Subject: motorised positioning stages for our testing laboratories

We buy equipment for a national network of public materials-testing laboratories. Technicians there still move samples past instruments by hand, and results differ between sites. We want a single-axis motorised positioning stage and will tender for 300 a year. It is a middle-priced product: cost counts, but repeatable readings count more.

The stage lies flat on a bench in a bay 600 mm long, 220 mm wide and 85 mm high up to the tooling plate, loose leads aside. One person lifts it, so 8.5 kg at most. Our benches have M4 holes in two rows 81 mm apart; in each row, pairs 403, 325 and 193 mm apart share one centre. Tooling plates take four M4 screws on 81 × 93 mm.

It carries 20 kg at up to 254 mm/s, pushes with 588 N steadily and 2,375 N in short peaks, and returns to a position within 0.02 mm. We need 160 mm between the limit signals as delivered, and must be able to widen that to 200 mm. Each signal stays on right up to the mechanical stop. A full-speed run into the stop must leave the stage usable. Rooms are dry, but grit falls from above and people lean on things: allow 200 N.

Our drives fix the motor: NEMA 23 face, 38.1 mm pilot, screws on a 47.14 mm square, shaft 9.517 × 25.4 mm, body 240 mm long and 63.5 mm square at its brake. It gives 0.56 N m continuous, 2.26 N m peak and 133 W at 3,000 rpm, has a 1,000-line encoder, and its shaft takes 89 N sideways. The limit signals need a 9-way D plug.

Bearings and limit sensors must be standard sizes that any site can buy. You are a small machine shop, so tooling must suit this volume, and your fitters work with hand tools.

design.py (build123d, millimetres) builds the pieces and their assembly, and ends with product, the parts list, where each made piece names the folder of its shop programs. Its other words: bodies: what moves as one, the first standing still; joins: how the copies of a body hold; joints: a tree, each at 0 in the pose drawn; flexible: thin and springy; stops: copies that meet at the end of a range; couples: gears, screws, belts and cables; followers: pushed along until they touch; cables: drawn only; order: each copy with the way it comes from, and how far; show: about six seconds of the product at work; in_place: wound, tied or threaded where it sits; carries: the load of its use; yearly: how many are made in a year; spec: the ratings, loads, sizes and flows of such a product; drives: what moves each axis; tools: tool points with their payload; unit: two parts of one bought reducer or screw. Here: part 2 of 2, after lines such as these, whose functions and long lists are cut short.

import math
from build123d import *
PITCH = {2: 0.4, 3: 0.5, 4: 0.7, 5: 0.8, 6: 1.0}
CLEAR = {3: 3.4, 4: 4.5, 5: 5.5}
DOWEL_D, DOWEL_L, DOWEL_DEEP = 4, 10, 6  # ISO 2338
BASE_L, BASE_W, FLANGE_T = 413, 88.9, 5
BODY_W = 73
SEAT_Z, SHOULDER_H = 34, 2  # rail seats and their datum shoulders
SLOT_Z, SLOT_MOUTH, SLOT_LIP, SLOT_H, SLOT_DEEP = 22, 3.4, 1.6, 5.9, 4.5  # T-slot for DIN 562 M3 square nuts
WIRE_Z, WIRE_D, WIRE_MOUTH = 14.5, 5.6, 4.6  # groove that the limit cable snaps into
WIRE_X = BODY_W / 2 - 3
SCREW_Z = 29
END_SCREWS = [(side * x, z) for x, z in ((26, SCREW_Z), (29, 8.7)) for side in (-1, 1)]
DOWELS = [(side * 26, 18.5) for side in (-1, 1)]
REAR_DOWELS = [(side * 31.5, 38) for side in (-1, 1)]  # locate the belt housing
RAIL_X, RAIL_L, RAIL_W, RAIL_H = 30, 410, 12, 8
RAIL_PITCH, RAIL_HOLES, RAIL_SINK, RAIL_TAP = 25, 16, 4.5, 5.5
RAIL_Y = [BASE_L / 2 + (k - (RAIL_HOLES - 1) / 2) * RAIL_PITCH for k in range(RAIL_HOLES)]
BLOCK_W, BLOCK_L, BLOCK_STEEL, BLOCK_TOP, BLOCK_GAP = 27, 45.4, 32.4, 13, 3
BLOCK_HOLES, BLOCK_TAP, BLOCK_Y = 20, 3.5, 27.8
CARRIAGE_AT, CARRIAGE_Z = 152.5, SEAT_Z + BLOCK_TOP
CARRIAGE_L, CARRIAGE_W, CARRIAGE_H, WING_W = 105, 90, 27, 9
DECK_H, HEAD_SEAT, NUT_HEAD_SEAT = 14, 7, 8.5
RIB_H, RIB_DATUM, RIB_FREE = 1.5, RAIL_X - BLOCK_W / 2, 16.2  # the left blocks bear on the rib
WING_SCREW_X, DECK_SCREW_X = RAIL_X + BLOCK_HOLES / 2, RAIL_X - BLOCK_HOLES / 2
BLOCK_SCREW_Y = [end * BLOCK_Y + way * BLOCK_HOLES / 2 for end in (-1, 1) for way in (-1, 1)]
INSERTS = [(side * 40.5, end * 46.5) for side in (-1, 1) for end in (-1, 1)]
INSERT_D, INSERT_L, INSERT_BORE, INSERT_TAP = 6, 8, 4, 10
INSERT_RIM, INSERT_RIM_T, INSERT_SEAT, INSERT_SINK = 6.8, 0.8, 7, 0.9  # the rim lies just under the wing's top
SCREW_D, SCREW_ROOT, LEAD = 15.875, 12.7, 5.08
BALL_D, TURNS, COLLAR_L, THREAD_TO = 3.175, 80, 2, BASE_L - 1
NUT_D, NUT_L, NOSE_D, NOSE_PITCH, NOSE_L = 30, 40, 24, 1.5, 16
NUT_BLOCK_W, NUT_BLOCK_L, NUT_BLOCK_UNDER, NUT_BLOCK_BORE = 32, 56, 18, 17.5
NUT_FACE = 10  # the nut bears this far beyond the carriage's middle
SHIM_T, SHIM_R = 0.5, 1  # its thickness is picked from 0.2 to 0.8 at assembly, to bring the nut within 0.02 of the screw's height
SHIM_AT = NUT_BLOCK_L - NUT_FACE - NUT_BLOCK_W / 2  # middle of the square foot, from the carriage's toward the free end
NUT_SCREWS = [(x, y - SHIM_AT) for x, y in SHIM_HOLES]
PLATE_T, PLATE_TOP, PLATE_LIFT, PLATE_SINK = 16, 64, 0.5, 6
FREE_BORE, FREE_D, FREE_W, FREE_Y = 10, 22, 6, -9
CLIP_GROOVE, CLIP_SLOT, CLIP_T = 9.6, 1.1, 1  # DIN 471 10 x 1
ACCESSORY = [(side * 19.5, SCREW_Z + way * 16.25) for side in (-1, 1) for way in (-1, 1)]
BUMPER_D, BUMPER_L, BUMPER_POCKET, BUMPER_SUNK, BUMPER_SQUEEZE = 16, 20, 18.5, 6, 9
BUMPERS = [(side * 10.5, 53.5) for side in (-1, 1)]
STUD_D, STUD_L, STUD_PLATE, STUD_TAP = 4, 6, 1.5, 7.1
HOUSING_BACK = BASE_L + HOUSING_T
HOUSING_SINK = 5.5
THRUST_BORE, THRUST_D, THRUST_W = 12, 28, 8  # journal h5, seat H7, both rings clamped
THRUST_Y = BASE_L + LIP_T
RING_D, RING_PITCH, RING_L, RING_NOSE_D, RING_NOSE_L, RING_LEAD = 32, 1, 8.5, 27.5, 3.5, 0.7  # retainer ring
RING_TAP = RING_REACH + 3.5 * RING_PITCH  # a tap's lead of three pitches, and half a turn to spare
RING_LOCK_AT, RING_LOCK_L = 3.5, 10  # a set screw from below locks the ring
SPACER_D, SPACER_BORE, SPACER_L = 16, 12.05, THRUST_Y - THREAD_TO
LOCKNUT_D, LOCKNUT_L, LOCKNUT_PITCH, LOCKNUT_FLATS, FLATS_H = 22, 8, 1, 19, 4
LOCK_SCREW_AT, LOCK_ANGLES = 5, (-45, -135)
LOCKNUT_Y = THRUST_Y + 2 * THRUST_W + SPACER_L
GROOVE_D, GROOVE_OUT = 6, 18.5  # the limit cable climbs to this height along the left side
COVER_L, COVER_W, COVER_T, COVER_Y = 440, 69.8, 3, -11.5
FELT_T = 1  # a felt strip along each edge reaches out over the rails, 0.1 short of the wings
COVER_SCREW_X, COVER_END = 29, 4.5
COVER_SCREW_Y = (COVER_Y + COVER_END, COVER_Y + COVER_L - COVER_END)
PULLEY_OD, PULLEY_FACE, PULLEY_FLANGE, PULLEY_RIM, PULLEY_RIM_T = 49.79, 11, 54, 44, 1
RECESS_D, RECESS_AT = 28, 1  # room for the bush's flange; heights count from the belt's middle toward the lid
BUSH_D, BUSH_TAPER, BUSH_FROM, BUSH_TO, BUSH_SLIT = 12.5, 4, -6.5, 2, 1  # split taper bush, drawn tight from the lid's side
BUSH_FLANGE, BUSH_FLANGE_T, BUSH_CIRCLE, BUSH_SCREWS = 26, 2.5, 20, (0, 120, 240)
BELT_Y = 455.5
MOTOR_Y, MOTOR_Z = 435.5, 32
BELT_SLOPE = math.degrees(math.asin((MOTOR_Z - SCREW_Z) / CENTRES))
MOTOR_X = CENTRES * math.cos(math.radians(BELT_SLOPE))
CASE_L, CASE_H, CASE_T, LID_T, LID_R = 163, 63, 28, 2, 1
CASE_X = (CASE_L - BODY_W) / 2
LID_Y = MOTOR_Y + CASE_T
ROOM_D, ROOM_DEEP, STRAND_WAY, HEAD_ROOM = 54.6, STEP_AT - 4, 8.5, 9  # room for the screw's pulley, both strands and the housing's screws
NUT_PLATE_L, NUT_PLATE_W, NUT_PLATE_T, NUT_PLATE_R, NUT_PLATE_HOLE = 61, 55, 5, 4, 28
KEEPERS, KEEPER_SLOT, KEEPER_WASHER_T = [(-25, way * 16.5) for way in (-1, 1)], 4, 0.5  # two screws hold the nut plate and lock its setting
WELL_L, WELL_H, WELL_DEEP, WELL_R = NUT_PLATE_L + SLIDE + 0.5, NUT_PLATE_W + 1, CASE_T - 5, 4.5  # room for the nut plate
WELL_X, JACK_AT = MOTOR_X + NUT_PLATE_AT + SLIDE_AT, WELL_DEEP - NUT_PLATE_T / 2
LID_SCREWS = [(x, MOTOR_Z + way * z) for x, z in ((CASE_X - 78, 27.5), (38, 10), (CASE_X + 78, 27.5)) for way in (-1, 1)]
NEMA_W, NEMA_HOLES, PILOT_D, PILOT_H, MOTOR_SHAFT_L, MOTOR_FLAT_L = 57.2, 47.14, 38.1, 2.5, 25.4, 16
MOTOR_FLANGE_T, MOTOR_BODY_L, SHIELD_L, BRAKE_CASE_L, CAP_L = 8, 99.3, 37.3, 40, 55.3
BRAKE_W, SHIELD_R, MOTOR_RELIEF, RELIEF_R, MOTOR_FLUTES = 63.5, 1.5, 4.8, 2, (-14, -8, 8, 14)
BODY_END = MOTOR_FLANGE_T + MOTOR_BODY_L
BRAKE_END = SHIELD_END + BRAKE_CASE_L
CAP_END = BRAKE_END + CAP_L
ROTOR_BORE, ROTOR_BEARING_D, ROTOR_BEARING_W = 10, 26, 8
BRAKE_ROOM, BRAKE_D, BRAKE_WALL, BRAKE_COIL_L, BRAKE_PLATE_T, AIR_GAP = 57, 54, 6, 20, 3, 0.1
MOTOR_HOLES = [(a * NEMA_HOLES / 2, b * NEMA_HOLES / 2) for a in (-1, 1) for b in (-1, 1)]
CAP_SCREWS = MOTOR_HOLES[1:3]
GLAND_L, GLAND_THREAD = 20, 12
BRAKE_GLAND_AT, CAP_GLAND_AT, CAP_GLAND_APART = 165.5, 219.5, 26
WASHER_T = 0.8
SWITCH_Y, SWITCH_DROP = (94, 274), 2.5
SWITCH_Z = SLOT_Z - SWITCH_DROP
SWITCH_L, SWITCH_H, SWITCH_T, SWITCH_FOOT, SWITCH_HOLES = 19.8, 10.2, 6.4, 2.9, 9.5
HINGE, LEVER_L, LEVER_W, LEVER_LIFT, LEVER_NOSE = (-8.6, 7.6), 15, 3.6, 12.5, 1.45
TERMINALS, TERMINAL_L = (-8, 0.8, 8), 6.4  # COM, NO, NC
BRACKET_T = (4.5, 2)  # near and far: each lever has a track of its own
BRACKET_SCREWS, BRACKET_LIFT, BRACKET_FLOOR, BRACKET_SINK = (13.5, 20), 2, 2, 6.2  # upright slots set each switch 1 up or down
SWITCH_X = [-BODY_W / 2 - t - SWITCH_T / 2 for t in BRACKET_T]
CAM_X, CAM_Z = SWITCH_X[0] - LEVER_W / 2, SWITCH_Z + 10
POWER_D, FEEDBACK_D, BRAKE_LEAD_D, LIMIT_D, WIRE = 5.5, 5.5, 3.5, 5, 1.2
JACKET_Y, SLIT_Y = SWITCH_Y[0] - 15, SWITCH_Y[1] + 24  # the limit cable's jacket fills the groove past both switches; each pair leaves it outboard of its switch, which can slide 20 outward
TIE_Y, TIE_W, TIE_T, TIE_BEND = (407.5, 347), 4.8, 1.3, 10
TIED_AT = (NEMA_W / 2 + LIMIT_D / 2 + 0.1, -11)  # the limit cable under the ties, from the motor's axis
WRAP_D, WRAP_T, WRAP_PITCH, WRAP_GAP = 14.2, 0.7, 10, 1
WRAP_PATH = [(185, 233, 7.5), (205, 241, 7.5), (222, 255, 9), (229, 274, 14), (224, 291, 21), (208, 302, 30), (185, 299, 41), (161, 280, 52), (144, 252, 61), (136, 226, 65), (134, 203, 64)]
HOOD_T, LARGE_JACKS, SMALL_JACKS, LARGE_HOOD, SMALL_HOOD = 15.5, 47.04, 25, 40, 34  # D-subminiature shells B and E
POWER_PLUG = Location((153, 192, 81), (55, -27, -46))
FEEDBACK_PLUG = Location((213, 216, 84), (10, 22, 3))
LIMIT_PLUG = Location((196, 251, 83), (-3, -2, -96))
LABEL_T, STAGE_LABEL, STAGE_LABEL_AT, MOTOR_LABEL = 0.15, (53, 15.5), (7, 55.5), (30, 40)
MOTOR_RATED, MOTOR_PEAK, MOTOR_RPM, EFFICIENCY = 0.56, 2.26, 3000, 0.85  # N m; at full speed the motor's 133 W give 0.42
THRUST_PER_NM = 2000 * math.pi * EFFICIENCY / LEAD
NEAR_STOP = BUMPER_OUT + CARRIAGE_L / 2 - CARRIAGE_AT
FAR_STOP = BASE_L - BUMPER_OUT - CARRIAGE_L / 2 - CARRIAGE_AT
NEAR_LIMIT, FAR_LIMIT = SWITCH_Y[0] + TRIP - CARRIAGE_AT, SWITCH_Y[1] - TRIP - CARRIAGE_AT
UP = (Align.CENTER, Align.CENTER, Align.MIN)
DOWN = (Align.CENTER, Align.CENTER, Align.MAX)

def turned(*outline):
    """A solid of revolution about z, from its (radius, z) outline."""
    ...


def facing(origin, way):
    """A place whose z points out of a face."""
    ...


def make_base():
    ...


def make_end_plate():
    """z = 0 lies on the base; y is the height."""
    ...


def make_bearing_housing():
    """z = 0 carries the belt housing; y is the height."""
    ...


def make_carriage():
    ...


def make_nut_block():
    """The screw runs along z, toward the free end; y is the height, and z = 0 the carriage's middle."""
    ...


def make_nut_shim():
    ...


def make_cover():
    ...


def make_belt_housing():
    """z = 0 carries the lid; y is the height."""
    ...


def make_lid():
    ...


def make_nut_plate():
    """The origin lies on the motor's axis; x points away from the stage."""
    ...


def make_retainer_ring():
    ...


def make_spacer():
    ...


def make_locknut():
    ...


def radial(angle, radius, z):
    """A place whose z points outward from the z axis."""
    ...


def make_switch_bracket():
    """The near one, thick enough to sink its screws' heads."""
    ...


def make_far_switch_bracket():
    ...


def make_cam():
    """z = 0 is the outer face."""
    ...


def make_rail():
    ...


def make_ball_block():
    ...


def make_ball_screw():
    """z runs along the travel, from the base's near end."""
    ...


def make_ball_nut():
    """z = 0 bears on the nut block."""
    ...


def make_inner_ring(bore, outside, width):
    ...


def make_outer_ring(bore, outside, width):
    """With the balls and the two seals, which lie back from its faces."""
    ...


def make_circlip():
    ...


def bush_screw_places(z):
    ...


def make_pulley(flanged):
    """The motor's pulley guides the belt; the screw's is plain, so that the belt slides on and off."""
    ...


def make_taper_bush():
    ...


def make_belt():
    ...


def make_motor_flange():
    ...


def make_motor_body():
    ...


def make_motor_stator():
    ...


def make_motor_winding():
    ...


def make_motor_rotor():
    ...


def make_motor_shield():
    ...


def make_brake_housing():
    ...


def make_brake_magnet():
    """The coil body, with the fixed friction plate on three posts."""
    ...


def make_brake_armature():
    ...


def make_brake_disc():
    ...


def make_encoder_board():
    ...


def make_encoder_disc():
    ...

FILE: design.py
def make_motor_cap():
    with BuildPart() as cap:
        with BuildSketch(Plane.XY.offset(-BRAKE_END)):
            RectangleRounded(NEMA_W, NEMA_W, 2.5)
        extrude(amount=-CAP_L)
        chamfer(cap.edges().group_by(Axis.Z)[0], 0.5)
        with BuildSketch(Plane.XY.offset(-BRAKE_END)):
            RectangleRounded(NEMA_W - 5, NEMA_W - 5, 3)
            with Locations(*CAP_SCREWS):
                Circle(5.5, mode=Mode.SUBTRACT)
        extrude(amount=3 - CAP_L, mode=Mode.SUBTRACT)
        with Locations(*[facing((x, y, -CAP_END), (0, 0, -1)) for x, y in CAP_SCREWS]):
            CounterBoreHole(CLEAR[3] / 2, 7 / 2, 4)
        with Locations(*[facing((NEMA_W / 2, way * CAP_GLAND_APART / 2, -CAP_GLAND_AT), (1, 0, 0)) for way in (-1, 1)]):
            Hole(GLAND_THREAD / 2, 6)
    return cap.part


def make_gland(cable):
    with BuildPart() as gland:
        add(turned((0, -3), (GLAND_THREAD / 2, -3), (GLAND_THREAD / 2, 8), (7.2, 8), (7.2, GLAND_L - 3), (6.4, GLAND_L - 1), (5, GLAND_L), (0, GLAND_L)))
        for z, height in ((0, 4), (6, 9)):
            with BuildSketch(Plane.XY.offset(z)):
                RegularPolygon(7.5, 6, major_radius=False)
            extrude(amount=height)
        Hole(cable / 2, GLAND_L)
    return gland.part


# Bought: switches, plugs, wrap, ties and small parts


def make_switch_case():
    top = SWITCH_H - SWITCH_FOOT
    with BuildPart() as case:
        with Locations((0, top - SWITCH_H / 2)):
            Box(SWITCH_L, SWITCH_H, SWITCH_T)
        chamfer(case.edges().filter_by(Axis.Z), 0.4)
        with GridLocations(SWITCH_HOLES, 1, 2, 1):
            Hole(2.35 / 2)
        with Locations((-2.5, top - 1.4)):  # the plunger's guide
            Box(2.9, 2.8, 2.1, mode=Mode.SUBTRACT)
        with Locations(HINGE):
            Cylinder(0.65, LEVER_W + 0.2, mode=Mode.SUBTRACT)
    return case.part


def make_switch_lever():
    with BuildPart() as lever:
        with Locations(Location((*HINGE, 0), (0, 0, LEVER_LIFT))):
            Cylinder(0.6, LEVER_W)
            Box(LEVER_L, 0.3, LEVER_W, align=(Align.MIN, Align.CENTER, Align.CENTER))
            with Locations((LEVER_L, 0)):  # the formed nose that the cam rides on
                Cylinder(LEVER_NOSE, LEVER_W, arc_size=180, align=(Align.CENTER, Align.MIN, Align.CENTER))
        with Locations(Location((-2.5, 7.6, 0), (90, 0, 0))):  # plunger
            Cylinder(1, 2.5)
    return lever.part


def make_switch_terminals():
    with BuildPart() as tabs:
        with Locations(*[(x, -SWITCH_FOOT - TERMINAL_L / 2) for x in TERMINALS]):
            Box(0.5, TERMINAL_L, 3.2)
        with Locations(*[Location((x, 2.2 - SWITCH_FOOT - TERMINAL_L, 0), (0, 90, 0)) for x in TERMINALS]):
            Cylinder(0.8, 2, mode=Mode.SUBTRACT)
    return tabs.part


def d_outline(jacks, less=0.0):
    with BuildSketch() as outline:
        Trapezoid(jacks - 6.5 - 2 * less, 9.2 - 2 * less, 80)
        fillet(outline.vertices(), 2.5 - less)
    return outline.sketch


def hood_screw_head():
    with BuildPart() as head:
        add(turned((0, -1.5), (2, -1.5), (2, -0.8), (1.3, -0.2), (0, -0.2)))
        with Locations(*[Location((0, 0, 0), (0, 0, turn)) for turn in (0, 90)]):
            Box(2.2, 0.5, 0.9, align=DOWN, mode=Mode.SUBTRACT)
    return head.part


def make_plug_hood(jacks, length):
    """z = 0 is the flange; the cable leaves at z = -length."""
    ear, waist, neck = jacks / 2 + 4, jacks / 2 - 3.5, jacks / 4 + 1.5
    shell, mouth = d_outline(jacks), d_outline(jacks, 0.5)
    with BuildSketch(Plane.XZ) as outline:
        Polygon((0, 0), (0, -length), (neck, -length), (neck, 4 - length), (waist, -length / 2), (waist, -7), (ear, -7), (ear, 0), align=None)
        mirror(about=Plane.YZ)
    with BuildSketch(Plane.XZ) as joint:  # where the two half shells meet
        add(outline.sketch_local)
        offset(amount=-0.3, kind=Kind.INTERSECTION)
    seam, head = outline.sketch - joint.sketch, hood_screw_head()
    with BuildPart() as hood:
        extrude(outline.sketch, amount=HOOD_T / 2, both=True)
        chamfer(hood.edges().filter_by(Axis.Y, reverse=True), 0.8)
        with Locations(*[(0, way * HOOD_T / 2, -13) for way in (-1, 1)]):  # grip panels
            Box(2 * waist - 9, 1, 7, mode=Mode.SUBTRACT)
        with Locations(*[(0, way * (HOOD_T / 2 - 0.5), z - 13) for way in (-1, 1) for z in (-1.5, 1.5)]):  # their ribs
            Box(2 * waist - 12, 0.8, 1)
        with Locations(*[facing((side * (neck - 3.5), way * HOOD_T / 2, 9 - length), (0, way, 0)) for side in (-1, 1) for way in (-1, 1)]):  # the clamp screws in their seats
            Hole(2.4, 1.5)
            add(head)
        extrude(seam, amount=0.15, both=True, mode=Mode.SUBTRACT)
        extrude(shell, amount=6)
        extrude(mouth, amount=6, mode=Mode.SUBTRACT)
        with GridLocations(jacks, 1, 2, 1):  # 4-40 jack screws
            Cylinder(2.4, 1.5, align=UP)
            Cylinder(1.4, 6, align=UP)
            with Locations((0, 0, -7)):
                Cylinder(2.6, 5, align=DOWN)
        with BuildSketch(Plane.XZ):  # room for the cores
            Polygon((0, -2), (0, 6 - length), (neck - 1.5, 6 - length), (waist - 1.5, -length / 2), (waist - 1.5, -2), align=None)
            mirror(about=Plane.YZ)
        extrude(amount=HOOD_T / 2 - 1.8, both=True, mode=Mode.SUBTRACT)
        with Locations((0, 0, -length)):
            Cylinder(5, 8, align=UP, mode=Mode.SUBTRACT)
    return hood.part


def make_plug_insert(jacks):
    mouth = d_outline(jacks, 0.5)
    with BuildPart() as insert:
        extrude(mouth, amount=2.5)
    return insert.part


def two_rows(count, middle=0.0):
    return [(middle + (k - (count - 1) / 2) * 1.385, 1.42 if k % 2 else -1.42) for k in range(count)]


def make_plug_contacts(small, large=()):
    with BuildPart() as contacts:
        for places, d in ((small, 1), ([(x, 0) for x in large], 3.6)):
            for x, y in places:
                with Locations((x, y, 2.5)):
                    Cylinder(d / 2, 3.2, align=UP)
    return contacts.part


def wrap_frames(count):
    """Planes along the cable bundle that don't twist."""
    path, across, frames = Edge.make_spline([Vector(p) for p in WRAP_PATH]), Vector(0, 0, 1), []
    for k in range(count + 1):
        along = path.tangent_at(k / count)
        across = (across - along * across.dot(along)).normalized()
        frames.append(Plane(path.position_at(k / count), x_dir=across, z_dir=along))
    return frames, path.length


def make_spiral_wrap():
    frames, length = wrap_frames(288)
    wide = round((WRAP_PITCH - WRAP_GAP) / length * 288)
    turn = 2 * math.pi * length / WRAP_PITCH / 288
    rims = [Edge.make_spline([frames[k + ahead].from_local_coords((r * math.cos(k * turn), r * math.sin(k * turn))) for k in range(289 - wide)], parameters=list(range(289 - wide))) for r, ahead in ((WRAP_D / 2, 0), (WRAP_D / 2, wide), (WRAP_D / 2 - WRAP_T, wide), (WRAP_D / 2 - WRAP_T, 0))]
    sides = [Face.make_surface_from_curves(a, b) for a, b in zip(rims, rims[1:] + rims[:1])]
    ends = [Face.make_surface_from_curves(Edge.make_line(rims[0] @ t, rims[1] @ t), Edge.make_line(rims[3] @ t, rims[2] @ t)) for t in (0, 1)]
    with BuildPart() as wrap:
        add(Solid(Shell(sides + ends)).fix())
    return wrap.part


def make_cable_tie():
    """Two straps joined end to end round the motor and the limit cable, drawn as one"""
    side, reach = NEMA_W / 2, TIED_AT[0] + LIMIT_D / 2 + 0.8
    flat = NEMA_HOLES / 2 - MOTOR_RELIEF - RELIEF_R + TIE_BEND * math.tan(math.radians(22.5))
    with BuildSketch() as inside:
        Polygon((side, -flat), (reach, side + flat - reach), (flat, side), (-flat, side), (-side, flat), (-side, -flat), (-flat, -side), (flat, -side), align=None)
        fillet(inside.vertices(), TIE_BEND - 2)
    with BuildPart() as tie:
        with Locations(*[Location((way * (side + 0.5), -way * (flat + 2), 0), (0, 0, 45)) for way in (-1, 1)]):  # ratchet heads
            Box(8, 8, TIE_W + 3)
        fillet(tie.edges(), 2.5)
        with BuildSketch():
            offset(inside.sketch, TIE_T)
        extrude(amount=TIE_W / 2, both=True)
        extrude(inside.sketch, amount=TIE_W, both=True, mode=Mode.SUBTRACT)
    return tie.part


def make_label(size):
    with BuildPart() as label:
        with BuildSketch():
            RectangleRounded(*size, 1.5)
        extrude(amount=LABEL_T)
    return label.part


def make_felt_strip():
    with BuildPart() as strip:
        Box(FELT_T, COVER_L, COVER_T, align=UP)
    return strip.part


def make_bumper():
    """z = 0 is the floor of its pocket."""
    r = BUMPER_D / 2
    return turned((0, STUD_PLATE), (r, STUD_PLATE), (r, BUMPER_L - 0.5), (r - 0.5, BUMPER_L), (0, BUMPER_L))


def make_bumper_stud():
    r, stud = BUMPER_D / 2, STUD_D / 2
    return turned((0, -STUD_L), (stud - 0.5, -STUD_L), (stud, 0.5 - STUD_L), (stud, 0), (r, 0), (r, STUD_PLATE), (0, STUD_PLATE))


def make_thread_insert():
    a, b, rim, top, tip = INSERT_BORE / 2, INSERT_D / 2, INSERT_RIM / 2, INSERT_RIM_T, INSERT_RIM_T - INSERT_L
    return turned((a + 0.4, top), (rim, top), (rim, 0), (b, 0), (b, tip + 0.5), (b - 0.5, tip), (a, tip), (a, top - 0.4))


def make_square_nut():
    with BuildPart() as nut:
        Box(5.5, 5.5, 1.8, align=DOWN)
        chamfer(nut.edges().filter_by(Axis.X), 0.25)
        Hole(3 / 2)
    return nut.part


def make_dowel():
    r = DOWEL_D / 2
    return turned((0, 0), (r - 0.4, 0), (r, 0.4), (r, DOWEL_L - 0.4), (r - 0.4, DOWEL_L), (0, DOWEL_L))


def make_washer(d):
    bore, rim, t = {3: (1.6, 3.5, KEEPER_WASHER_T), 4: (2.15, 4.5, WASHER_T)}[d]
    return turned((bore, 0), (rim, 0), (rim, t), (bore, t))


def socket_screw(d, length, head, key, deep):
    """head: its (radius, z) outline from the shank up."""
    tip, top = 0.12 * d, head[-1][1]
    with BuildPart() as screw:
        add(turned((0, -length), (d / 2 - tip, -length), (d / 2, tip - length), *head, (0, top)))
        with BuildSketch(Plane.XY.offset(top)):
            RegularPolygon(key / 2, 6, major_radius=False)
        extrude(amount=-deep, mode=Mode.SUBTRACT)
    return screw.part


def make_cap_screw(d, length):
    r, key = {3: (2.75, 2.5), 4: (3.5, 3), 5: (4.25, 4)}[d]
    return socket_screw(d, length, [(d / 2, 0), (r, 0), (r, 0.9 * d), (0.9 * r, d)], key, 0.55 * d)


def make_button_screw(d, length):
    r, h, key = {3: (2.85, 1.65, 2), 4: (3.8, 2.2, 2.5)}[d]
    return socket_screw(d, length, [(d / 2, 0), (r, 0), (r, 0.15 * h), (0.91 * r, 0.4 * h), (0.68 * r, 0.76 * h), (0.41 * r, h)], key, 0.6 * h)


def make_set_screw(d, length):
    return socket_screw(d, length, [(d / 2, 0)], d / 2, 0.39 * length)


def make_pan_screw(d, length):
    with BuildPart() as screw:
        add(turned((0, -length), (d / 2 - 0.25, -length), (d / 2, 0.25 - length), (d / 2, 0), (d, 0), (d, 0.7), (0.6 * d, 1.6), (0, 1.6)))
        with Locations(*[Location((0, 0, 1.6), (0, 0, turn)) for turn in (0, 90)]):
            Box(d, 0.45, 0.9, align=DOWN, mode=Mode.SUBTRACT)
    return screw.part


if __name__ == "__main__":
    TOWARD, AWAY, LEFT = Rot(90, 0, 0), Rot(-90, 0, 0), Rot(0, 0, -90) * Rot(90, 0, 0)  # z to the free end, to the motor end, to the left
    on_screw = Pos(0, 0, SCREW_Z) * AWAY
    on_motor = Pos(MOTOR_X, MOTOR_Y, MOTOR_Z) * AWAY
    on_carriage = Pos(0, CARRIAGE_AT, CARRIAGE_Z)
    on_pulleys = [Pos(x, BELT_Y, z) * AWAY for x, z in ((0, SCREW_Z), (MOTOR_X, MOTOR_Z))]
    on_switches = [Pos(SWITCH_X[0], SWITCH_Y[0], SWITCH_Z) * LEFT, Pos(SWITCH_X[1], SWITCH_Y[1], SWITCH_Z) * Rot(0, 0, 180) * LEFT]
    on_brackets = [Pos(-BODY_W / 2, y, SLOT_Z) * LEFT for y in SWITCH_Y]
    on_nut_plate = Pos(MOTOR_X, LID_Y - WELL_DEEP, MOTOR_Z) * AWAY
    bumper_places = [Pos(x, y, z) * way for y, way in ((-BUMPER_SUNK, AWAY), (BASE_L + BUMPER_SUNK, TOWARD)) for x, z in BUMPERS]
    thrust_places = [on_screw * Pos(0, 0, THRUST_Y + k * THRUST_W) for k in (0, 1)]
    rotor_bearing_places = [on_motor * Pos(0, 0, -z - ROTOR_BEARING_W) for z in (0, BODY_END)]
    block_screws = [(side * x, y) for x in (WING_SCREW_X, DECK_SCREW_X) for side in (-1, 1) for y in BLOCK_SCREW_Y]
    thrust, free, rotor = (THRUST_BORE, THRUST_D, THRUST_W), (FREE_BORE, FREE_D, FREE_W), (ROTOR_BORE, ROTOR_BEARING_D, ROTOR_BEARING_W)

    rail, ball_block, dowel, bumper, spacer = make_rail(), make_ball_block(), make_dowel(), make_bumper(), make_spacer()
    stud, bush, square_nut, tie, insert = make_bumper_stud(), make_taper_bush(), make_square_nut(), make_cable_tie(), make_thread_insert()
    felt_strip = make_felt_strip()
    switch_case, switch_lever, switch_terminals = make_switch_case(), make_switch_lever(), make_switch_terminals()
    thrust_inner, thrust_outer, rotor_inner, rotor_outer = make_inner_ring(*thrust), make_outer_ring(*thrust), make_inner_ring(*rotor), make_outer_ring(*rotor)
    rail_screw, block_screw, nut_block_screw, motor_screw = make_cap_screw(3, 8), make_cap_screw(3, 10), make_cap_screw(5, 20), make_cap_screw(4, 20)
    plate_screw, housing_screw, cap_screw = make_cap_screw(5, 20), make_cap_screw(5, 35), make_cap_screw(3, 60)
    button_screw, lid_screw, bracket_screw, keeper_screw = make_button_screw(4, 12), make_button_screw(3, 8), make_button_screw(3, 6), make_button_screw(3, 10)
    switch_screw, far_switch_screw, lock_screw = make_pan_screw(2, 10), make_pan_screw(2, 8), make_set_screw(3, 5)
    washer, keeper_washer, gland = make_washer(4), make_washer(3), make_gland(POWER_D)
    large_hood, large_insert = make_plug_hood(LARGE_JACKS, LARGE_HOOD), make_plug_insert(LARGE_JACKS)

    assembly = Compound(children=[
        Location() * make_base(),  # Base-1
        *[Pos(side * RAIL_X, BASE_L / 2, SEAT_Z) * rail for side in (-1, 1)],  # Rail
        *[Pos(side * RAIL_X, y, SEAT_Z + RAIL_H - RAIL_SINK) * rail_screw for side in (-1, 1) for y in RAIL_Y],  # Rail screw
        *[Pos(x, y, z) * AWAY * dowel for y, places in ((DOWEL_DEEP - DOWEL_L, DOWELS), (BASE_L - DOWEL_DEEP, DOWELS), (HOUSING_BACK - DOWEL_DEEP, REAR_DOWELS)) for x, z in places],  # Dowel
        TOWARD * make_end_plate(),  # End plate-1
        *[Pos(x, PLATE_SINK - PLATE_T, z) * TOWARD * plate_screw for x, z in END_SCREWS],  # End plate screw
        Pos(0, HOUSING_BACK, 0) * TOWARD * make_bearing_housing(),  # Bearing housing-1
        *[Pos(x, HOUSING_BACK - HOUSING_SINK, z) * AWAY * housing_screw for x, z in END_SCREWS],  # Housing screw
        *[place * bumper for place in bumper_places],  # Bumper
        *[place * stud for place in bumper_places],  # Bumper stud
        Pos(0, COVER_Y + COVER_L / 2, PLATE_TOP) * make_cover(),  # Cover-1
        *[Pos(side * (COVER_W + FELT_T) / 2, COVER_Y + COVER_L / 2, PLATE_TOP) * felt_strip for side in (-1, 1)],  # Felt strip
        *[Pos(side * COVER_SCREW_X, y, PLATE_TOP + COVER_T) * button_screw for y in COVER_SCREW_Y for side in (-1, 1)],  # Cover screw
        Pos(STAGE_LABEL_AT[0], -PLATE_T, STAGE_LABEL_AT[1]) * TOWARD * make_label(STAGE_LABEL),  # Stage label-1

        on_carriage * make_carriage(),  # Carriage-1
        *[Pos(side * RAIL_X, CARRIAGE_AT + end * BLOCK_Y, SEAT_Z) * ball_block for side in (-1, 1) for end in (1, -1)],  # Ball block
        *[on_carriage * Pos(x, y, HEAD_SEAT) * block_screw for x, y in block_screws],  # Block screw
        *[on_carriage * Pos(x, y, CARRIAGE_H - INSERT_SINK) * insert for x, y in INSERTS],  # Thread insert
        Pos(0, CARRIAGE_AT, SCREW_Z) * TOWARD * make_nut_block(),  # Nut block-1
        on_carriage * Pos(0, -SHIM_AT, -RIB_H - SHIM_T) * make_nut_shim(),  # Nut shim-1
        *[on_carriage * Pos(x, y, NUT_HEAD_SEAT) * nut_block_screw for x, y in NUT_SCREWS],  # Nut block screw
        on_screw * Pos(0, 0, CARRIAGE_AT + NUT_FACE) * make_ball_nut(),  # Ball nut-1
        Pos(0, CARRIAGE_AT, SCREW_Z - NUT_BLOCK_UNDER) * Rot(180, 0, 0) * make_set_screw(4, 6),  # Nut set screw-1
        Pos(CAM_X, CARRIAGE_AT, CAM_Z) * Rot(0, 0, 180) * LEFT * make_cam(),  # Cam-1
        on_carriage * Pos(-WING_SCREW_X, 0, HEAD_SEAT) * block_screw,  # Cam screw-1

        on_screw * make_ball_screw(),  # Ball screw-1
        *[place * thrust_inner for place in thrust_places],  # Thrust bearing inner
        *[place * thrust_outer for place in thrust_places],  # Thrust bearing outer
        *[on_screw * Pos(0, 0, y) * spacer for y in (THREAD_TO, LOCKNUT_Y - SPACER_L)],  # Spacer
        on_screw * Pos(0, 0, THRUST_Y + 2 * THRUST_W) * make_retainer_ring(),  # Retainer ring-1
        Pos(0, HOUSING_BACK - RING_LOCK_AT, SCREW_Z - RING_D / 2 - RING_LOCK_L) * Rot(180, 0, 0) * make_set_screw(4, RING_LOCK_L),  # Retainer set screw-1
        on_screw * Pos(0, 0, LOCKNUT_Y) * make_locknut(),  # Locknut-1
        *[on_screw * radial(angle, LOCKNUT_D / 2, LOCKNUT_Y + LOCK_SCREW_AT) * lock_screw for angle in LOCK_ANGLES],  # Locknut set screw
        on_screw * Pos(0, 0, FREE_Y) * make_inner_ring(*free),  # Free bearing inner-1
        on_screw * Pos(0, 0, FREE_Y) * make_outer_ring(*free),  # Free bearing outer-1
        on_screw * Pos(0, 0, FREE_Y - CLIP_T) * make_circlip(),  # Circlip-1

        Pos(0, LID_Y, 0) * TOWARD * make_belt_housing(),  # Belt housing-1
        *[Pos(x, LID_Y - ROOM_DEEP, z) * AWAY * button_screw for x, z in ACCESSORY],  # Belt housing screw
        on_nut_plate * make_nut_plate(),  # Nut plate-1
        *[on_nut_plate * Pos(x, y, NUT_PLATE_T) * keeper_washer for x, y in KEEPERS],  # Keeper washer
        *[on_nut_plate * Pos(x, y, NUT_PLATE_T + KEEPER_WASHER_T) * keeper_screw for x, y in KEEPERS],  # Keeper screw
        facing((CASE_X + CASE_L / 2, LID_Y - JACK_AT, MOTOR_Z), (1, 0, 0)) * make_button_screw(3, 16),  # Jack screw-1
        on_pulleys[0] * make_pulley(False),  # Screw pulley-1
        on_pulleys[1] * make_pulley(True),  # Motor pulley-1
        *[place * bush for place in on_pulleys],  # Taper bush
        *[place * spot * lid_screw for place in on_pulleys for spot in bush_screw_places(BUSH_TO + BUSH_FLANGE_T)],  # Bush screw
        on_pulleys[0] * Rot(0, 0, -BELT_SLOPE) * make_belt(),  # Belt-1
        Pos(0, LID_Y + LID_T, 0) * TOWARD * make_lid(),  # Lid-1
        *[Pos(x, LID_Y + LID_T, z) * AWAY * lid_screw for x, z in LID_SCREWS],  # Lid screw

        on_motor * make_motor_flange(),  # Motor flange-1
        on_motor * make_motor_body(),  # Motor body-1
        on_motor * make_motor_stator(),  # Motor stator-1
        on_motor * make_motor_winding(),  # Motor winding-1
        on_motor * make_motor_rotor(),  # Motor rotor-1
        *[place * rotor_inner for place in rotor_bearing_places],  # Motor bearing inner
        *[place * rotor_outer for place in rotor_bearing_places],  # Motor bearing outer
        on_motor * make_motor_shield(),  # Motor end shield-1
        on_motor * make_brake_housing(),  # Brake housing-1
        on_motor * make_brake_magnet(),  # Brake magnet-1
        on_motor * make_brake_armature(),  # Brake armature-1
        on_motor * make_brake_disc(),  # Brake disc-1
        on_motor * make_encoder_board(),  # Encoder board-1
        on_motor * make_encoder_disc(),  # Encoder disc-1
        on_motor * make_motor_cap(),  # Motor cap-1
        *[on_motor * facing((x, y, 4 - CAP_END), (0, 0, -1)) * cap_screw for x, y in CAP_SCREWS],  # Motor cap screw
        *[on_motor * facing((NEMA_W / 2, way * CAP_GLAND_APART / 2, -CAP_GLAND_AT), (1, 0, 0)) * gland for way in (-1, 1)],  # Motor gland
        on_motor * facing((BRAKE_W / 2, 0, -BRAKE_GLAND_AT), (1, 0, 0)) * make_gland(BRAKE_LEAD_D),  # Brake gland-1
        on_motor * facing((0, 0, -CAP_END), (0, 0, -1)) * make_label(MOTOR_LABEL),  # Motor label-1
        *[on_motor * Pos(x, y, -MOTOR_FLANGE_T - WASHER_T) * washer for x, y in MOTOR_HOLES],  # Motor washer
        *[on_motor * facing((x, y, -MOTOR_FLANGE_T - WASHER_T), (0, 0, -1)) * motor_screw for x, y in MOTOR_HOLES],  # Motor screw

        on_brackets[0] * make_switch_bracket(),  # Switch bracket-1
        on_brackets[1] * make_far_switch_bracket(),  # Far switch bracket-1
        *[place * Pos(x, 0, BRACKET_FLOOR) * bracket_screw for place in on_brackets for x in BRACKET_SCREWS],  # Bracket screw
        *[place * Pos(x, 0, -SLOT_LIP) * square_nut for place in on_brackets for x in BRACKET_SCREWS],  # Square nut
        *[place * switch_case for place in on_switches],  # Switch case
        *[place * switch_lever for place in on_switches],  # Switch lever
        *[place * switch_terminals for place in on_switches],  # Switch terminals
        *[on_brackets[0] * Pos(way * SWITCH_HOLES / 2, -SWITCH_DROP, BRACKET_T[0] + SWITCH_T) * switch_screw for way in (-1, 1)],  # Switch screw
        *[on_brackets[1] * Pos(way * SWITCH_HOLES / 2, -SWITCH_DROP, BRACKET_T[1] + SWITCH_T) * far_switch_screw for way in (-1, 1)],  # Far switch screw

        *[Pos(MOTOR_X, y, MOTOR_Z) * AWAY * tie for y in TIE_Y],  # Cable tie
        Location() * make_spiral_wrap(),  # Spiral wrap-1
        POWER_PLUG * large_hood,  # Power plug hood-1
        POWER_PLUG * large_insert,  # Power plug insert-1
        POWER_PLUG * make_plug_contacts(two_rows(5, -7.3), (-15, 0.6, 7.8, 15)),  # Power plug contacts-1
        FEEDBACK_PLUG * large_hood,  # Feedback plug hood-1
        FEEDBACK_PLUG * large_insert,  # Feedback plug insert-1
        FEEDBACK_PLUG * make_plug_contacts(two_rows(25)),  # Feedback plug contacts-1
        LIMIT_PLUG * make_plug_hood(SMALL_JACKS, SMALL_HOOD),  # Limit plug hood-1
        LIMIT_PLUG * make_plug_insert(SMALL_JACKS),  # Limit plug insert-1
        LIMIT_PLUG * make_plug_contacts(two_rows(9)),  # Limit plug contacts-1
    ])

def copies(piece, last, first=1):
    return [f"{piece}-{k}" for k in range(first, last + 1)]


def thread(d, pitch, start, end, male=False):
    return {"male": male, "d": d, "pitch": pitch, "from": list(start), "to": list(end)}


def made(folder, material, finish, *threads):
    return {"folder": folder, "material": material, "finish": finish, **({"threads": list(threads)} if threads else {})}


def bought(name, material, finish, grams, *threads):
    return {"bought": name, "material": material, "finish": finish, "grams": grams, **({"threads": list(threads)} if threads else {})}


def standard(name, finish="blackened steel"):
    return {"bought": name, "finish": finish}


def brass_tipped(d, length):
    """A set screw that locks a thread without bruising it; its tip is drawn in one with it"""
    return bought(f"set screw with brass tip M{d} x {length:g}", "steel", "blackened steel", round(0.005 * d * d * length, 1), thread(d, PITCH[d], (0, 0, 0), (0, 0, -length), True))


def cable(d, finish, *points, start=None, end=None):
    """A fixed cable through points; start and end are its headings there."""
    spots = [Vector(p) for p in points]
    ways = [(b - a).normalized() for a, b in zip(spots, spots[1:])]
    headings = [Vector(start or ways[0]), *(a + b for a, b in zip(ways, ways[1:])), Vector(end or ways[-1])]
    return {"d": d, "finish": finish, "through": [["frame", [round(v, 2) for v in p], [round(v, 3) for v in h.normalized()]] for p, h in zip(spots, headings)]}


def in_wrap(across, beside):
    return [frame.from_local_coords((across, beside)) for frame in wrap_frames(12)[0]]


def into(plug, length, beside=0):
    return [(plug * Pos(beside, 0, z - length)).position for z in (-3, 8)]


def switch_wire(*stations):
    """A core of the limit cable, through (point, heading) stations; its solder joint has a shrink sleeve"""
    return {"d": WIRE, "finish": "red plastic", "through": [["frame", [round(v, 2) for v in point], list(heading)] for point, heading in stations]}


def near_wire(terminal, z, *passing):
    """From a terminal's eye in under the bracket, and round a service loop into the jacket's end."""
    y, turn, x = SWITCH_Y[0] - terminal, JACKET_Y - 3, -BODY_W / 2 - BRACKET_T[0]
    r = (-WIRE_X - x) / 2
    return switch_wire(((SWITCH_X[0], y - 0.3, EYE_Z), FRONT), *[((x, y - run, z - 0.8), FRONT) for run in passing], ((x, turn, z), FRONT), ((x + r, turn - r, z), RIGHT), ((-WIRE_X, turn, z), BEHIND), ((-WIRE_X, JACKET_Y, z), BEHIND))


def far_wire(terminal, z, *passing):
    """From a terminal's eye along the flank, and in through the slit in the jacket."""
    y, x = SWITCH_Y[1] + terminal, -BODY_W / 2 - WIRE
    return switch_wire(((SWITCH_X[1], y + 0.3, EYE_Z), BEHIND), *[((x, y + run, z - 0.8), BEHIND) for run in passing], ((-WIRE_X - WIRE, SLIT_Y, z), BEHIND))


def put(names, way, travel):
    return {"put": names if isinstance(names, list) else [names], "from": list(way), "travel": travel}


GLAND_X, GLAND_Y = MOTOR_X + NEMA_W / 2, MOTOR_Y - CAP_GLAND_AT
TIED_X, TIED_Z = MOTOR_X + TIED_AT[0], MOTOR_Z + TIED_AT[1]
EYE_Z = SWITCH_Z - SWITCH_FOOT - TERMINAL_L + 2.2
ABOVE, BELOW, FRONT, BEHIND, FLANK, RIGHT = (0, 0, 1), (0, 0, -1), (0, -1, 0), (0, 1, 0), (-1, 0, 0), (1, 0, 0)

ALUMINIUM, BLACK, SILVER = "aluminium 6061-T6", "#1d1c1f anodised aluminium", "#a6a6a8 anodised aluminium"
GUIDE = "profile rail and carriage miniature 12, long, 410 long, two carriages, 3.72 kN"
BALL_SCREW = "rolled ball screw and preloaded nut 15.9 x 5.08, thread 409 long, ends machined to order, 3.5 kN"
BUMPER = "polyurethane bumper 16 x 20, 90 Shore A, bonded to a stud M4 x 6"
THRUST = "angular contact ball bearing 7001 2RS, 12 x 28 x 8, 30 deg, P5, in a matched DF pair ground for 100 N of preload"
MOTOR = "Aerotech BMS100-A-D25-E1000H-BK1 brushless servo motor 340 V 133 W, with 24 V brake and 1000-line encoder"
SWITCH = "subminiature microswitch with lever, simulated roller, 20 x 10, 24 V 5 A, solder"
POWER, FEEDBACK, LIMIT = "D-sub plug 9W4 with metal hood, 20 A power contacts", "D-sub plug 25-way with metal hood, 5 A", "D-sub plug 9-way with metal hood, 5 A"

pulley_threads = [thread(3, 0.5, a.position, b.position) for a, b in zip(bush_screw_places(RECESS_AT), bush_screw_places(-PULLEY_FACE / 2))]
motor_turning = ["Motor rotor-1", "Brake disc-1", "Encoder disc-1", *copies("Motor bearing inner", 2)]
motor_fixed = ["Motor flange-1", "Motor body-1", "Motor stator-1", "Motor winding-1", "Motor end shield-1", "Brake housing-1", "Brake magnet-1", "Brake armature-1", "Encoder board-1", "Motor cap-1", "Brake gland-1", "Motor label-1", *copies("Motor bearing outer", 2), *copies("Motor cap screw", 2), *copies("Motor gland", 2)]

product = {
    "name": "Ball-screw linear stage with folded-back servo motor",
    "yearly": 300,
    "pieces": {
        "Base": made("base", "aluminium 6063-T6", "#a29f95 anodised aluminium"),
        "Cover": made("cover", "aluminium 6063-T6", "#99958b anodised aluminium"),
        "End plate": made("end_plate", ALUMINIUM, "#3a3638 anodised aluminium"),
        "Bearing housing": made("bearing_housing", ALUMINIUM, BLACK, thread(RING_D, RING_PITCH, (0, SCREW_Z, 0), (0, SCREW_Z, RING_TAP))),
        "Carriage": made("carriage", ALUMINIUM, BLACK),
        "Nut block": made("nut_block", ALUMINIUM, BLACK),
        "Nut shim": made("nut_shim", "stainless steel 304", "stainless steel"),
        "Belt housing": made("belt_housing", ALUMINIUM, BLACK),
        "Lid": made("lid", "aluminium 5052-H32", BLACK),
        "Switch bracket": made("switch_bracket", ALUMINIUM, BLACK),
        "Far switch bracket": made("far_switch_bracket", "steel DC01", "blackened steel"),
        "Nut plate": made("nut_plate", "mild steel S235", "zinc steel"),
        "Retainer ring": made("retainer_ring", "free-cutting steel 11SMnPb30", "blackened steel", thread(RING_D, RING_PITCH, (0, 0, RING_NOSE_L), (0, 0, RING_L), True)),
        "Spacer": made("spacer", "steel C45", "blackened steel"),
        "Locknut": made("locknut", "steel C45", "blackened steel"),
        "Cam": made("cam", "steel C45", "blackened steel"),

        "Rail": bought(GUIDE, "bearing steel", "ground steel", 266),
        "Ball block": bought(GUIDE, "bearing steel", "dark grey steel", 54, *[thread(3, 0.5, (a * BLOCK_HOLES / 2, b * BLOCK_HOLES / 2, BLOCK_TOP), (a * BLOCK_HOLES / 2, b * BLOCK_HOLES / 2, BLOCK_TOP - BLOCK_TAP)) for a in (-1, 1) for b in (-1, 1)]),
        "Ball screw": bought(BALL_SCREW, "bearing steel", "bright steel", 570, thread(THRUST_BORE, LOCKNUT_PITCH, (0, 0, BELT_Y + BUSH_FROM), (0, 0, LOCKNUT_Y - 2), True)),
        "Ball nut": bought(BALL_SCREW, "bearing steel", "grey steel", 170, thread(NOSE_D, NOSE_PITCH, (0, 0, -NOSE_L), (0, 0, 0), True)),
        "Thrust bearing inner": bought(THRUST, "bearing steel", "bright steel", 7),
        "Thrust bearing outer": bought(THRUST, "bearing steel", "bright steel", 16),
        "Free bearing inner": standard("BEARING 6900", "bright steel"),
        "Free bearing outer": standard("BEARING 6900", "dark grey steel"),
        "Circlip": bought("shaft circlip DIN 471 10 x 1", "spring steel", "blackened steel", 0.4) | {"flexible": True},
        "Screw pulley": bought("timing pulley HTD 5M, 32 teeth, 9 mm belt, taper bore, without flanges", "aluminium 6061", "aluminium", 43, *pulley_threads),
        "Motor pulley": bought("timing pulley HTD 5M, 32 teeth, 9 mm belt, taper bore, flanged", "aluminium 6061", "aluminium", 47, *pulley_threads),
        "Taper bush": bought("split taper clamping bush, bore 3/8 inch, flange 26, for three M3 screws, 10 N m", "steel", "blackened steel", 12),
        "Belt": bought("timing belt round-tooth 5 mm, 9 wide, endless, 340 long, 68 teeth", "rubber", "black rubber", 10.4) | {"flexible": True},
        "Bumper": bought(BUMPER, "rubber", "black rubber", 4.4),
        "Bumper stud": bought(BUMPER, "steel", "zinc steel", 2.9, thread(STUD_D, PITCH[STUD_D], (0, 0, 0), (0, 0, -STUD_L), True)),
        "Thread insert": bought("flanged stainless thread insert M4 in M6 x 8", "stainless steel 303", "stainless steel", 1, thread(INSERT_D, 1, (0, 0, 0), (0, 0, INSERT_RIM_T - INSERT_L), True), thread(INSERT_BORE, 0.7, (0, 0, INSERT_RIM_T), (0, 0, INSERT_RIM_T - INSERT_L))),

        "Motor flange": bought(MOTOR, "aluminium", SILVER, 62),
        "Motor body": bought(MOTOR, "aluminium", "#19191a anodised aluminium", 235),
        "Motor stator": bought(MOTOR, "electrical steel", "grey steel", 290),
        "Motor winding": bought(MOTOR, "copper", "copper", 165),
        "Motor rotor": bought(MOTOR, "steel", "bright steel", 400),
        "Motor bearing inner": bought(MOTOR, "bearing steel", "bright steel", 6),
        "Motor bearing outer": bought(MOTOR, "bearing steel", "bright steel", 13),
        "Motor end shield": bought(MOTOR, "aluminium", SILVER, 190),
        "Brake housing": bought(MOTOR, "aluminium", SILVER, 175, *[thread(3, 0.5, (x, y, -BRAKE_END), (x, y, 9 - BRAKE_END)) for x, y in CAP_SCREWS]),
        "Brake magnet": bought(MOTOR, "steel", "zinc steel", 235),
        "Brake armature": bought(MOTOR, "steel", "blackened steel", 44),
        "Brake disc": bought(MOTOR, "phenolic laminate", "brown plastic", 10),
        "Encoder board": bought(MOTOR, "FR4", "green plastic", 8),
        "Encoder disc": bought(MOTOR, "aluminium", "chrome", 4),
        "Motor cap": bought(MOTOR, "aluminium", SILVER, 120),
        "Motor cap screw": bought(MOTOR, "steel", "grey steel", 4, thread(3, 0.5, (0, 0, -42), (0, 0, -60), True)),
        "Motor gland": bought(MOTOR, "PA6", "black plastic", 5),
        "Brake gland": bought(MOTOR, "PA6", "black plastic", 5),
        "Motor label": bought(MOTOR, "PET", "#dcdcdc plastic", 0.3),

        "Switch case": bought(SWITCH, "pbt", "black plastic", 1.3),
        "Switch lever": bought(SWITCH, "stainless steel 301", "stainless steel", 0.25),
        "Switch terminals": bought(SWITCH, "brass", "silver-plated", 0.28),
        "Power plug hood": bought(POWER, "zinc", "nickel", 45),
        "Power plug insert": bought(POWER, "pbt", "black plastic", 2),
        "Power plug contacts": bought(POWER, "brass", "gold", 1.2),
        "Feedback plug hood": bought(FEEDBACK, "zinc", "nickel", 45),
        "Feedback plug insert": bought(FEEDBACK, "pbt", "black plastic", 2),
        "Feedback plug contacts": bought(FEEDBACK, "brass", "gold", 0.5),
        "Limit plug hood": bought(LIMIT, "zinc", "nickel", 25),
        "Limit plug insert": bought(LIMIT, "pbt", "black plastic", 1),
        "Limit plug contacts": bought(LIMIT, "brass", "gold", 0.2),
        "Spiral wrap": bought("spiral cable wrap 12.7, polyethylene", "HDPE", "#7c7b7e plastic", 7) | {"flexible": True},
        "Cable tie": bought("cable tie 4.8 x 120, nylon, 220 N, two joined", "PA6", "#1565a8 plastic", 2) | {"flexible": True},
        "Stage label": bought("self-adhesive polyester label 53 x 15.5", "PET", "#e4e4e0 plastic", 0.2),
        "Felt strip": bought("self-adhesive polyester felt strip 1 x 3, cut to 440", "PET", "black plastic", 0.5) | {"flexible": True},

        "Rail screw": standard("ISO4762 M3x8"),
        "Block screw": standard("ISO4762 M3x10"),
        "Cam screw": standard("ISO4762 M3x10"),
        "Nut block screw": standard("ISO4762 M5x20"),
        "Motor screw": standard("ISO4762 M4x20", "stainless steel"),
        "Motor washer": standard("ISO7089 M4", "stainless steel"),
        "End plate screw": standard("ISO4762 M5x20"),
        "Housing screw": standard("ISO4762 M5x35"),
        "Cover screw": standard("ISO7380 M4x12", "dark grey steel"),
        "Belt housing screw": standard("ISO7380 M4x12"),
        "Lid screw": standard("ISO7380 M3x8"),
        "Keeper screw": standard("ISO7380 M3x10"),
        "Keeper washer": standard("ISO7089 M3", "zinc steel"),
        "Jack screw": standard("ISO7380 M3x16"),
        "Bush screw": standard("ISO7380 M3x8"),
        "Bracket screw": standard("ISO7380 M3x6"),
        "Switch screw": standard("ISO7045 M2x10", "zinc steel"),
        "Far switch screw": standard("ISO7045 M2x8", "zinc steel"),
        "Nut set screw": brass_tipped(4, 6),
        "Retainer set screw": brass_tipped(4, RING_LOCK_L),
        "Locknut set screw": brass_tipped(3, 5),
        "Dowel": standard("ISO2338 4x10", "bright steel"),
        "Square nut": bought("square nut DIN 562 M3", "steel", "zinc steel", 0.3, thread(3, 0.5, (0, 0, 0), (0, 0, -1.8))),
    },
    "bodies": {
        "frame": ["Base-1"],
        "carriage": ["Carriage-1", "Nut block-1", "Nut shim-1", "Ball nut-1", "Nut set screw-1", "Cam-1", "Cam screw-1", *copies("Ball block", 4), *copies("Block screw", 16), *copies("Thread insert", 4), *copies("Nut block screw", 4)],
        "screw": ["Ball screw-1", "Locknut-1", "Free bearing inner-1", "Circlip-1", "Screw pulley-1", "Taper bush-1", *copies("Thrust bearing inner", 2), *copies("Spacer", 2), *copies("Locknut set screw", 2), *copies("Bush screw", 3)],
        "rotor": [*motor_turning, "Motor pulley-1", "Taper bush-2", *copies("Bush screw", 6, 4)],
        "near lever": ["Switch lever-1"],
        "far lever": ["Switch lever-2"],
    },
    "joins": [
        *[[dowel, "Base-1", "press"] for dowel in copies("Dowel", 4)],
        *[[dowel, "Bearing housing-1", "press"] for dowel in copies("Dowel", 6, 5)],
        ["Free bearing inner-1", "Ball screw-1", "press"],
        ["Circlip-1", "Ball screw-1", "snap"],
        ["Taper bush-1", "Ball screw-1", "clamp"],
        ["Taper bush-2", "Motor rotor-1", "clamp"],
        ["Stage label-1", "End plate-1", "glue"],
        *[[strip, "Cover-1", "glue"] for strip in copies("Felt strip", 2)],
        *[[tie, "Motor body-1", "tie"] for tie in copies("Cable tie", 2)],
    ],
    "joints": [
        {"name": "travel", "type": "slide", "on": "frame", "moves": "carriage", "at": [0, CARRIAGE_AT, CARRIAGE_Z], "axis": [0, 1, 0], "range": [NEAR_STOP, FAR_STOP]},  # bumper to bumper; the drive stops where the limit switches are set
        {"name": "screw", "type": "hinge", "on": "frame", "moves": "screw", "at": [0, THRUST_Y + THRUST_W, SCREW_Z], "axis": [0, 1, 0]},
        {"name": "motor", "type": "hinge", "on": "frame", "moves": "rotor", "at": [MOTOR_X, MOTOR_Y, MOTOR_Z], "axis": [0, 1, 0]},
        {"name": "near limit", "type": "hinge", "on": "frame", "moves": "near lever", "at": [SWITCH_X[0], SWITCH_Y[0] - HINGE[0], SWITCH_Z + HINGE[1]], "axis": [1, 0, 0], "range": [0, LEVER_LIFT - 0.5]},
        {"name": "far limit", "type": "hinge", "on": "frame", "moves": "far lever", "at": [SWITCH_X[1], SWITCH_Y[1] + HINGE[0], SWITCH_Z + HINGE[1]], "axis": [-1, 0, 0], "range": [0, LEVER_LIFT - 0.5]},
    ],
    "stops": [
        {"joint": "travel", "at": NEAR_STOP, "between": ["Carriage-1", "Bumper-1"]},
        {"joint": "travel", "at": FAR_STOP, "between": ["Carriage-1", "Bumper-3"]},
    ],
    "couples": [  # the motor turns the screw, and the screw moves the carriage; both are counted from the carriage
        {"follows": "screw", "drive": "travel", "ratio": -360 / LEAD, "between": ["Ball screw-1", "Ball nut-1"], "unit": True},
        {"follows": "motor", "drive": "screw", "between": ["Motor pulley-1", "Screw pulley-1"], "belt": "Belt-1"},
    ],
    "followers": [
        {"joint": "near limit", "between": ["Switch lever-1", "Cam-1"], "toward": -1},
        {"joint": "far limit", "between": ["Switch lever-2", "Cam-1"], "toward": -1},
    ],
    "drives": [{"joint": "travel", "by": ["Motor stator-1", "Motor rotor-1"], "rated": int(MOTOR_RATED * THRUST_PER_NM), "peak": int(MOTOR_PEAK * THRUST_PER_NM), "speed": MOTOR_RPM * LEAD / 60, "brake": True}],
    "tools": [{"on": "Carriage-1", "at": [0, CARRIAGE_AT, CARRIAGE_Z + CARRIAGE_H], "payload_kg": 20}],
    "carries": [{"on": ["Carriage-1"], "newtons": 200}],
    # The servo drive and its stop circuit stand in a cabinet of their own; the cables end at three D plugs.
    # Motor bus, 160 V from the drive, 1.5 A rms and 5.9 A peak: three phases and earth, power cable (4 x 0.5 mm2) to the 9W4 plug's 20 A contacts.
    # The earth core is bonded to the motor's frame inside it; fuses and the thermistor's cut-out are the drive's.
    # Encoder supply, 5 V 0.4 A from the drive: encoder, commutation tracks and thermistor, feedback cable to the 25-way plug.
    # Brake supply, 24 V 0.3 A from the drive's brake output: brake lead (2 x 0.25 mm2) to the 25-way plug.
    # Limit inputs, 24 V 10 mA from the drive: COM and NC of each switch, four wires in the limit cable to the 9-way plug.
    # The cabinet's stop button cuts the motor bus and the brake supply, so that the brake closes.
    # The cores inside the motor and the plugs' hoods aren't drawn
    "cables": [
        cable(POWER_D, "#3b3b3a rubber", (GLAND_X - 6, GLAND_Y, MOTOR_Z + CAP_GLAND_APART / 2), (GLAND_X + GLAND_L, GLAND_Y, MOTOR_Z + CAP_GLAND_APART / 2), (GLAND_X + GLAND_L + 2, GLAND_Y, MOTOR_Z + CAP_GLAND_APART / 2), (156, 220, 35), (167, 225, 18), *in_wrap(2.4, -2.6), (136, 191, 57), (141, 187, 40), (154, 197, 26), (170, 217, 20), (184, 235, 29), (183, 237, 46), *into(POWER_PLUG, LARGE_HOOD), start=(1, 0, 0)),
        cable(FEEDBACK_D, "#3b3b3a rubber", (GLAND_X - 6, GLAND_Y, MOTOR_Z - CAP_GLAND_APART / 2), (GLAND_X + GLAND_L, GLAND_Y, MOTOR_Z - CAP_GLAND_APART / 2), (GLAND_X + GLAND_L + 2, GLAND_Y, MOTOR_Z - CAP_GLAND_APART / 2), (160, 219, 12), *in_wrap(-2.6, 2.4), (132, 191, 53), (135, 190, 34), (149, 198, 18), (172, 211, 13), (191, 222, 25), *into(FEEDBACK_PLUG, LARGE_HOOD, -1.8), start=(1, 0, 0)),
        cable(BRAKE_LEAD_D, "#3b3b3a rubber", (MOTOR_X + BRAKE_D / 2, MOTOR_Y - BRAKE_GLAND_AT, MOTOR_Z), (GLAND_X + GLAND_L + 3, MOTOR_Y - BRAKE_GLAND_AT, MOTOR_Z), (GLAND_X + GLAND_L + 4, MOTOR_Y - BRAKE_GLAND_AT, MOTOR_Z), (153, 261, 30), (154, 244, 23), (166, 233, 14), *in_wrap(2.9, 3.2), (131, 194, 57), (135, 194, 39), (150, 205, 22), (176, 213, 19), (196, 222, 26), *into(FEEDBACK_PLUG, LARGE_HOOD, 2.9), start=(1, 0, 0)),
        cable(LIMIT_D, "#55534f rubber", (-WIRE_X, JACKET_Y, WIRE_Z), (-WIRE_X, BASE_L - 15, WIRE_Z), (-WIRE_X, BASE_L, WIRE_Z), (-WIRE_X, 431, 17), (-35.6, HOUSING_BACK, GROOVE_OUT), (-39.4, 454, 19), (-39.6, 465, 20), (-31, 475, 23), (-15, 477, 28), (10, 476, 38), (38, 473, 50), (67, 470.5, 62.5), (91, 465, 67.5), (114, 459, 67.5), (123, 454, 67.5), (129.5, 448, 63.5), (130.5, 440, 53), (128, 431, 41), (123.5, 420, 29), (TIED_X, TIE_Y[0], TIED_Z + 1), (TIED_X, TIE_Y[0] - 15, TIED_Z - 1), (TIED_X, TIE_Y[1], TIED_Z), (124.8, 328, 22), (129, 296, 19), (134, 268, 13), (142, 243, 7), (160, 230, 5), *in_wrap(-2.6, -2.7), (137, 192, 52), (143, 195, 34), (157, 210, 26), (178, 235, 22), (194, 247, 30), *into(LIMIT_PLUG, SMALL_HOOD)),
        near_wire(TERMINALS[0], WIRE_Z + 0.7, 10),
        near_wire(TERMINALS[2], WIRE_Z - 0.9),
        far_wire(TERMINALS[0], WIRE_Z + 0.7, 11, 22),
        far_wire(TERMINALS[2], WIRE_Z - 0.9),
    ],
    "order": [  # set screws, studs and the screws under the cover go in with medium threadlocker
        {"put": ["Base-1"]},
        put(copies("Rail", 2), ABOVE, 20),
        put(copies("Rail screw", 32), ABOVE, 20),
        put(["Ball block-1", "Ball block-3"], FRONT, 220),
        put(["Ball block-2", "Ball block-4"], FRONT, 160),
        put(copies("Square nut", 4, 3), FRONT, 270),
        put(copies("Square nut", 2), FRONT, 90),
        put(copies("Dowel", 2), FRONT, 15),
        put(copies("Dowel", 4, 3), BEHIND, 15),
        {"group": "fixed end", "steps": [
            {"put": ["Bearing housing-1"]},
            *[put([f"Bumper-{k}", f"Bumper stud-{k}"], FRONT, 15) for k in (3, 4)],
            put(copies("Dowel", 6, 5), BEHIND, 15),
            put(["Thrust bearing inner-1", "Thrust bearing outer-1"], BEHIND, 35),
            put(["Thrust bearing inner-2", "Thrust bearing outer-2"], BEHIND, 25),
            put("Retainer ring-1", BEHIND, 15),
            put("Retainer set screw-1", BELOW, 15),
        ]},
        put("@fixed end", BEHIND, 20),
        put(copies("Housing screw", 4), BEHIND, 45),
        {"group": "screw set", "steps": [
            {"put": ["Ball screw-1", "Ball nut-1"]},
            put("Nut block-1", FRONT, 210),
            put("Nut set screw-1", BELOW, 10),
            put(["Free bearing inner-1", "Free bearing outer-1"], FRONT, 35),
            put("Circlip-1", FRONT, 30),
            put("Spacer-1", BEHIND, 55),
        ]},
        put("@screw set", FRONT, 470),
        put("Spacer-2", BEHIND, 35),
        put("Locknut-1", BEHIND, 30),
        put("Locknut set screw-1", (0.707, 0, 0.707), 10),
        put("Locknut set screw-2", (-0.707, 0, 0.707), 10),
        {"group": "free end", "steps": [{"put": ["End plate-1"]}, *[put([f"Bumper-{k}", f"Bumper stud-{k}"], BEHIND, 15) for k in (1, 2)], put("Stage label-1", FRONT, 5)]},
        put("@free end", FRONT, 45),
        put(copies("End plate screw", 4), FRONT, 30),
        put("Nut shim-1", ABOVE, 10),  # picked by the gap between block and carriage, measured at the drive end
        put("Carriage-1", ABOVE, 20),
        put(copies("Block screw", 16), ABOVE, 35),
        put(copies("Nut block screw", 4), ABOVE, 25),  # tightened with the carriage at the drive end, where the nut centres itself sideways
        put(copies("Thread insert", 4), ABOVE, 15),
        put("Cam-1", FLANK, 15),
        put("Cam screw-1", ABOVE, 35),
        put("Belt housing-1", BEHIND, 35),
        put(copies("Belt housing screw", 4), BEHIND, 35),
        put("Nut plate-1", BEHIND, 30),
        put(copies("Keeper washer", 2), BEHIND, 25),
        put(copies("Keeper screw", 2), BEHIND, 30),
        put("Jack screw-1", RIGHT, 20),
        put(motor_fixed + motor_turning, FRONT, 30),
        *[{"group": f"motor screw {k}", "steps": [{"put": [f"Motor screw-{k}"]}, put(f"Motor washer-{k}", BEHIND, 25)]} for k in (1, 2, 3, 4)],
        *[{"put": [f"@motor screw {k}"], "path": [[0, -22, 0], [math.copysign(14, x), 0, 0], [0, 0, 80]]} for k, (x, y) in enumerate(MOTOR_HOLES, 1)],  # a ball-end key reaches them past the end shield, at 6 degrees
        {"group": "pulley 1", "steps": [{"put": ["Screw pulley-1"]}, put("Taper bush-1", BEHIND, 15), put(copies("Bush screw", 3), BEHIND, 15)]},
        {"group": "pulley 2", "steps": [{"put": ["Motor pulley-1"]}, put("Taper bush-2", BEHIND, 15), put(copies("Bush screw", 6, 4), BEHIND, 15), {"put": ["Belt-1"], "in_place": "wound"}]},
        put("@pulley 1", BEHIND, 20),  # its bush stops on the screw's shoulder
        put("@pulley 2", BEHIND, 20),  # set in line with the other; the jack screw tensions the belt, then keepers and motor screws are tightened
        put("Lid-1", BEHIND, 10),
        put(copies("Lid screw", 6), BEHIND, 15),
        put(["Switch bracket-1", "Far switch bracket-1"], FLANK, 15),
        put(copies("Bracket screw", 4), FLANK, 15),
        *[put([f"Switch case-{k}", f"Switch lever-{k}", f"Switch terminals-{k}"], FLANK, 15) for k in (1, 2)],
        put([*copies("Switch screw", 2), *copies("Far switch screw", 2)], FLANK, 15),
        {"put": copies("Cable tie", 2), "in_place": "tied"},
        {"put": ["Spiral wrap-1"], "in_place": "wound"},
        *[put([f"{plug} plug {part}-1" for part in ("hood", "insert", "contacts")], ABOVE, 60) for plug in ("Limit", "Feedback", "Power")],  # each is soldered and clamped to its cable, the last two by the motor's maker
        {"group": "top cover", "steps": [{"put": ["Cover-1"]}, put("Felt strip-1", FLANK, 5), put("Felt strip-2", RIGHT, 5)]},
        put("@top cover", ABOVE, 20),
        put(copies("Cover screw", 4), ABOVE, 20),
    ],
    "show": [
        {"move": {"travel": NEAR_LIMIT}, "seconds": 0.8},
        {"move": {"travel": FAR_LIMIT}, "seconds": 1.4},
        *[{"move": {"travel": FAR_LIMIT + k * (NEAR_LIMIT - FAR_LIMIT) / 3}, "seconds": 0.6} for k in (1, 2, 3)],
        {"move": {"travel": FAR_LIMIT}, "seconds": 1.4},
        {"move": {"travel": 0}, "seconds": 0.9},
    ],
    "spec": {
        "grams": 7000,
        "loads": [
            {"on": "Carriage-1", "newtons": 200, "way": [0, 0, -1]},
            {"on": "Carriage-1", "newtons": int(MOTOR_PEAK * THRUST_PER_NM), "way": [0, 1, 0]},
            {"on": "Cover-1", "newtons": 200, "way": [0, 0, -1], "at": [0, BASE_L / 2, PLATE_TOP + COVER_T]},  # a leaning hand
        ],
    },
}
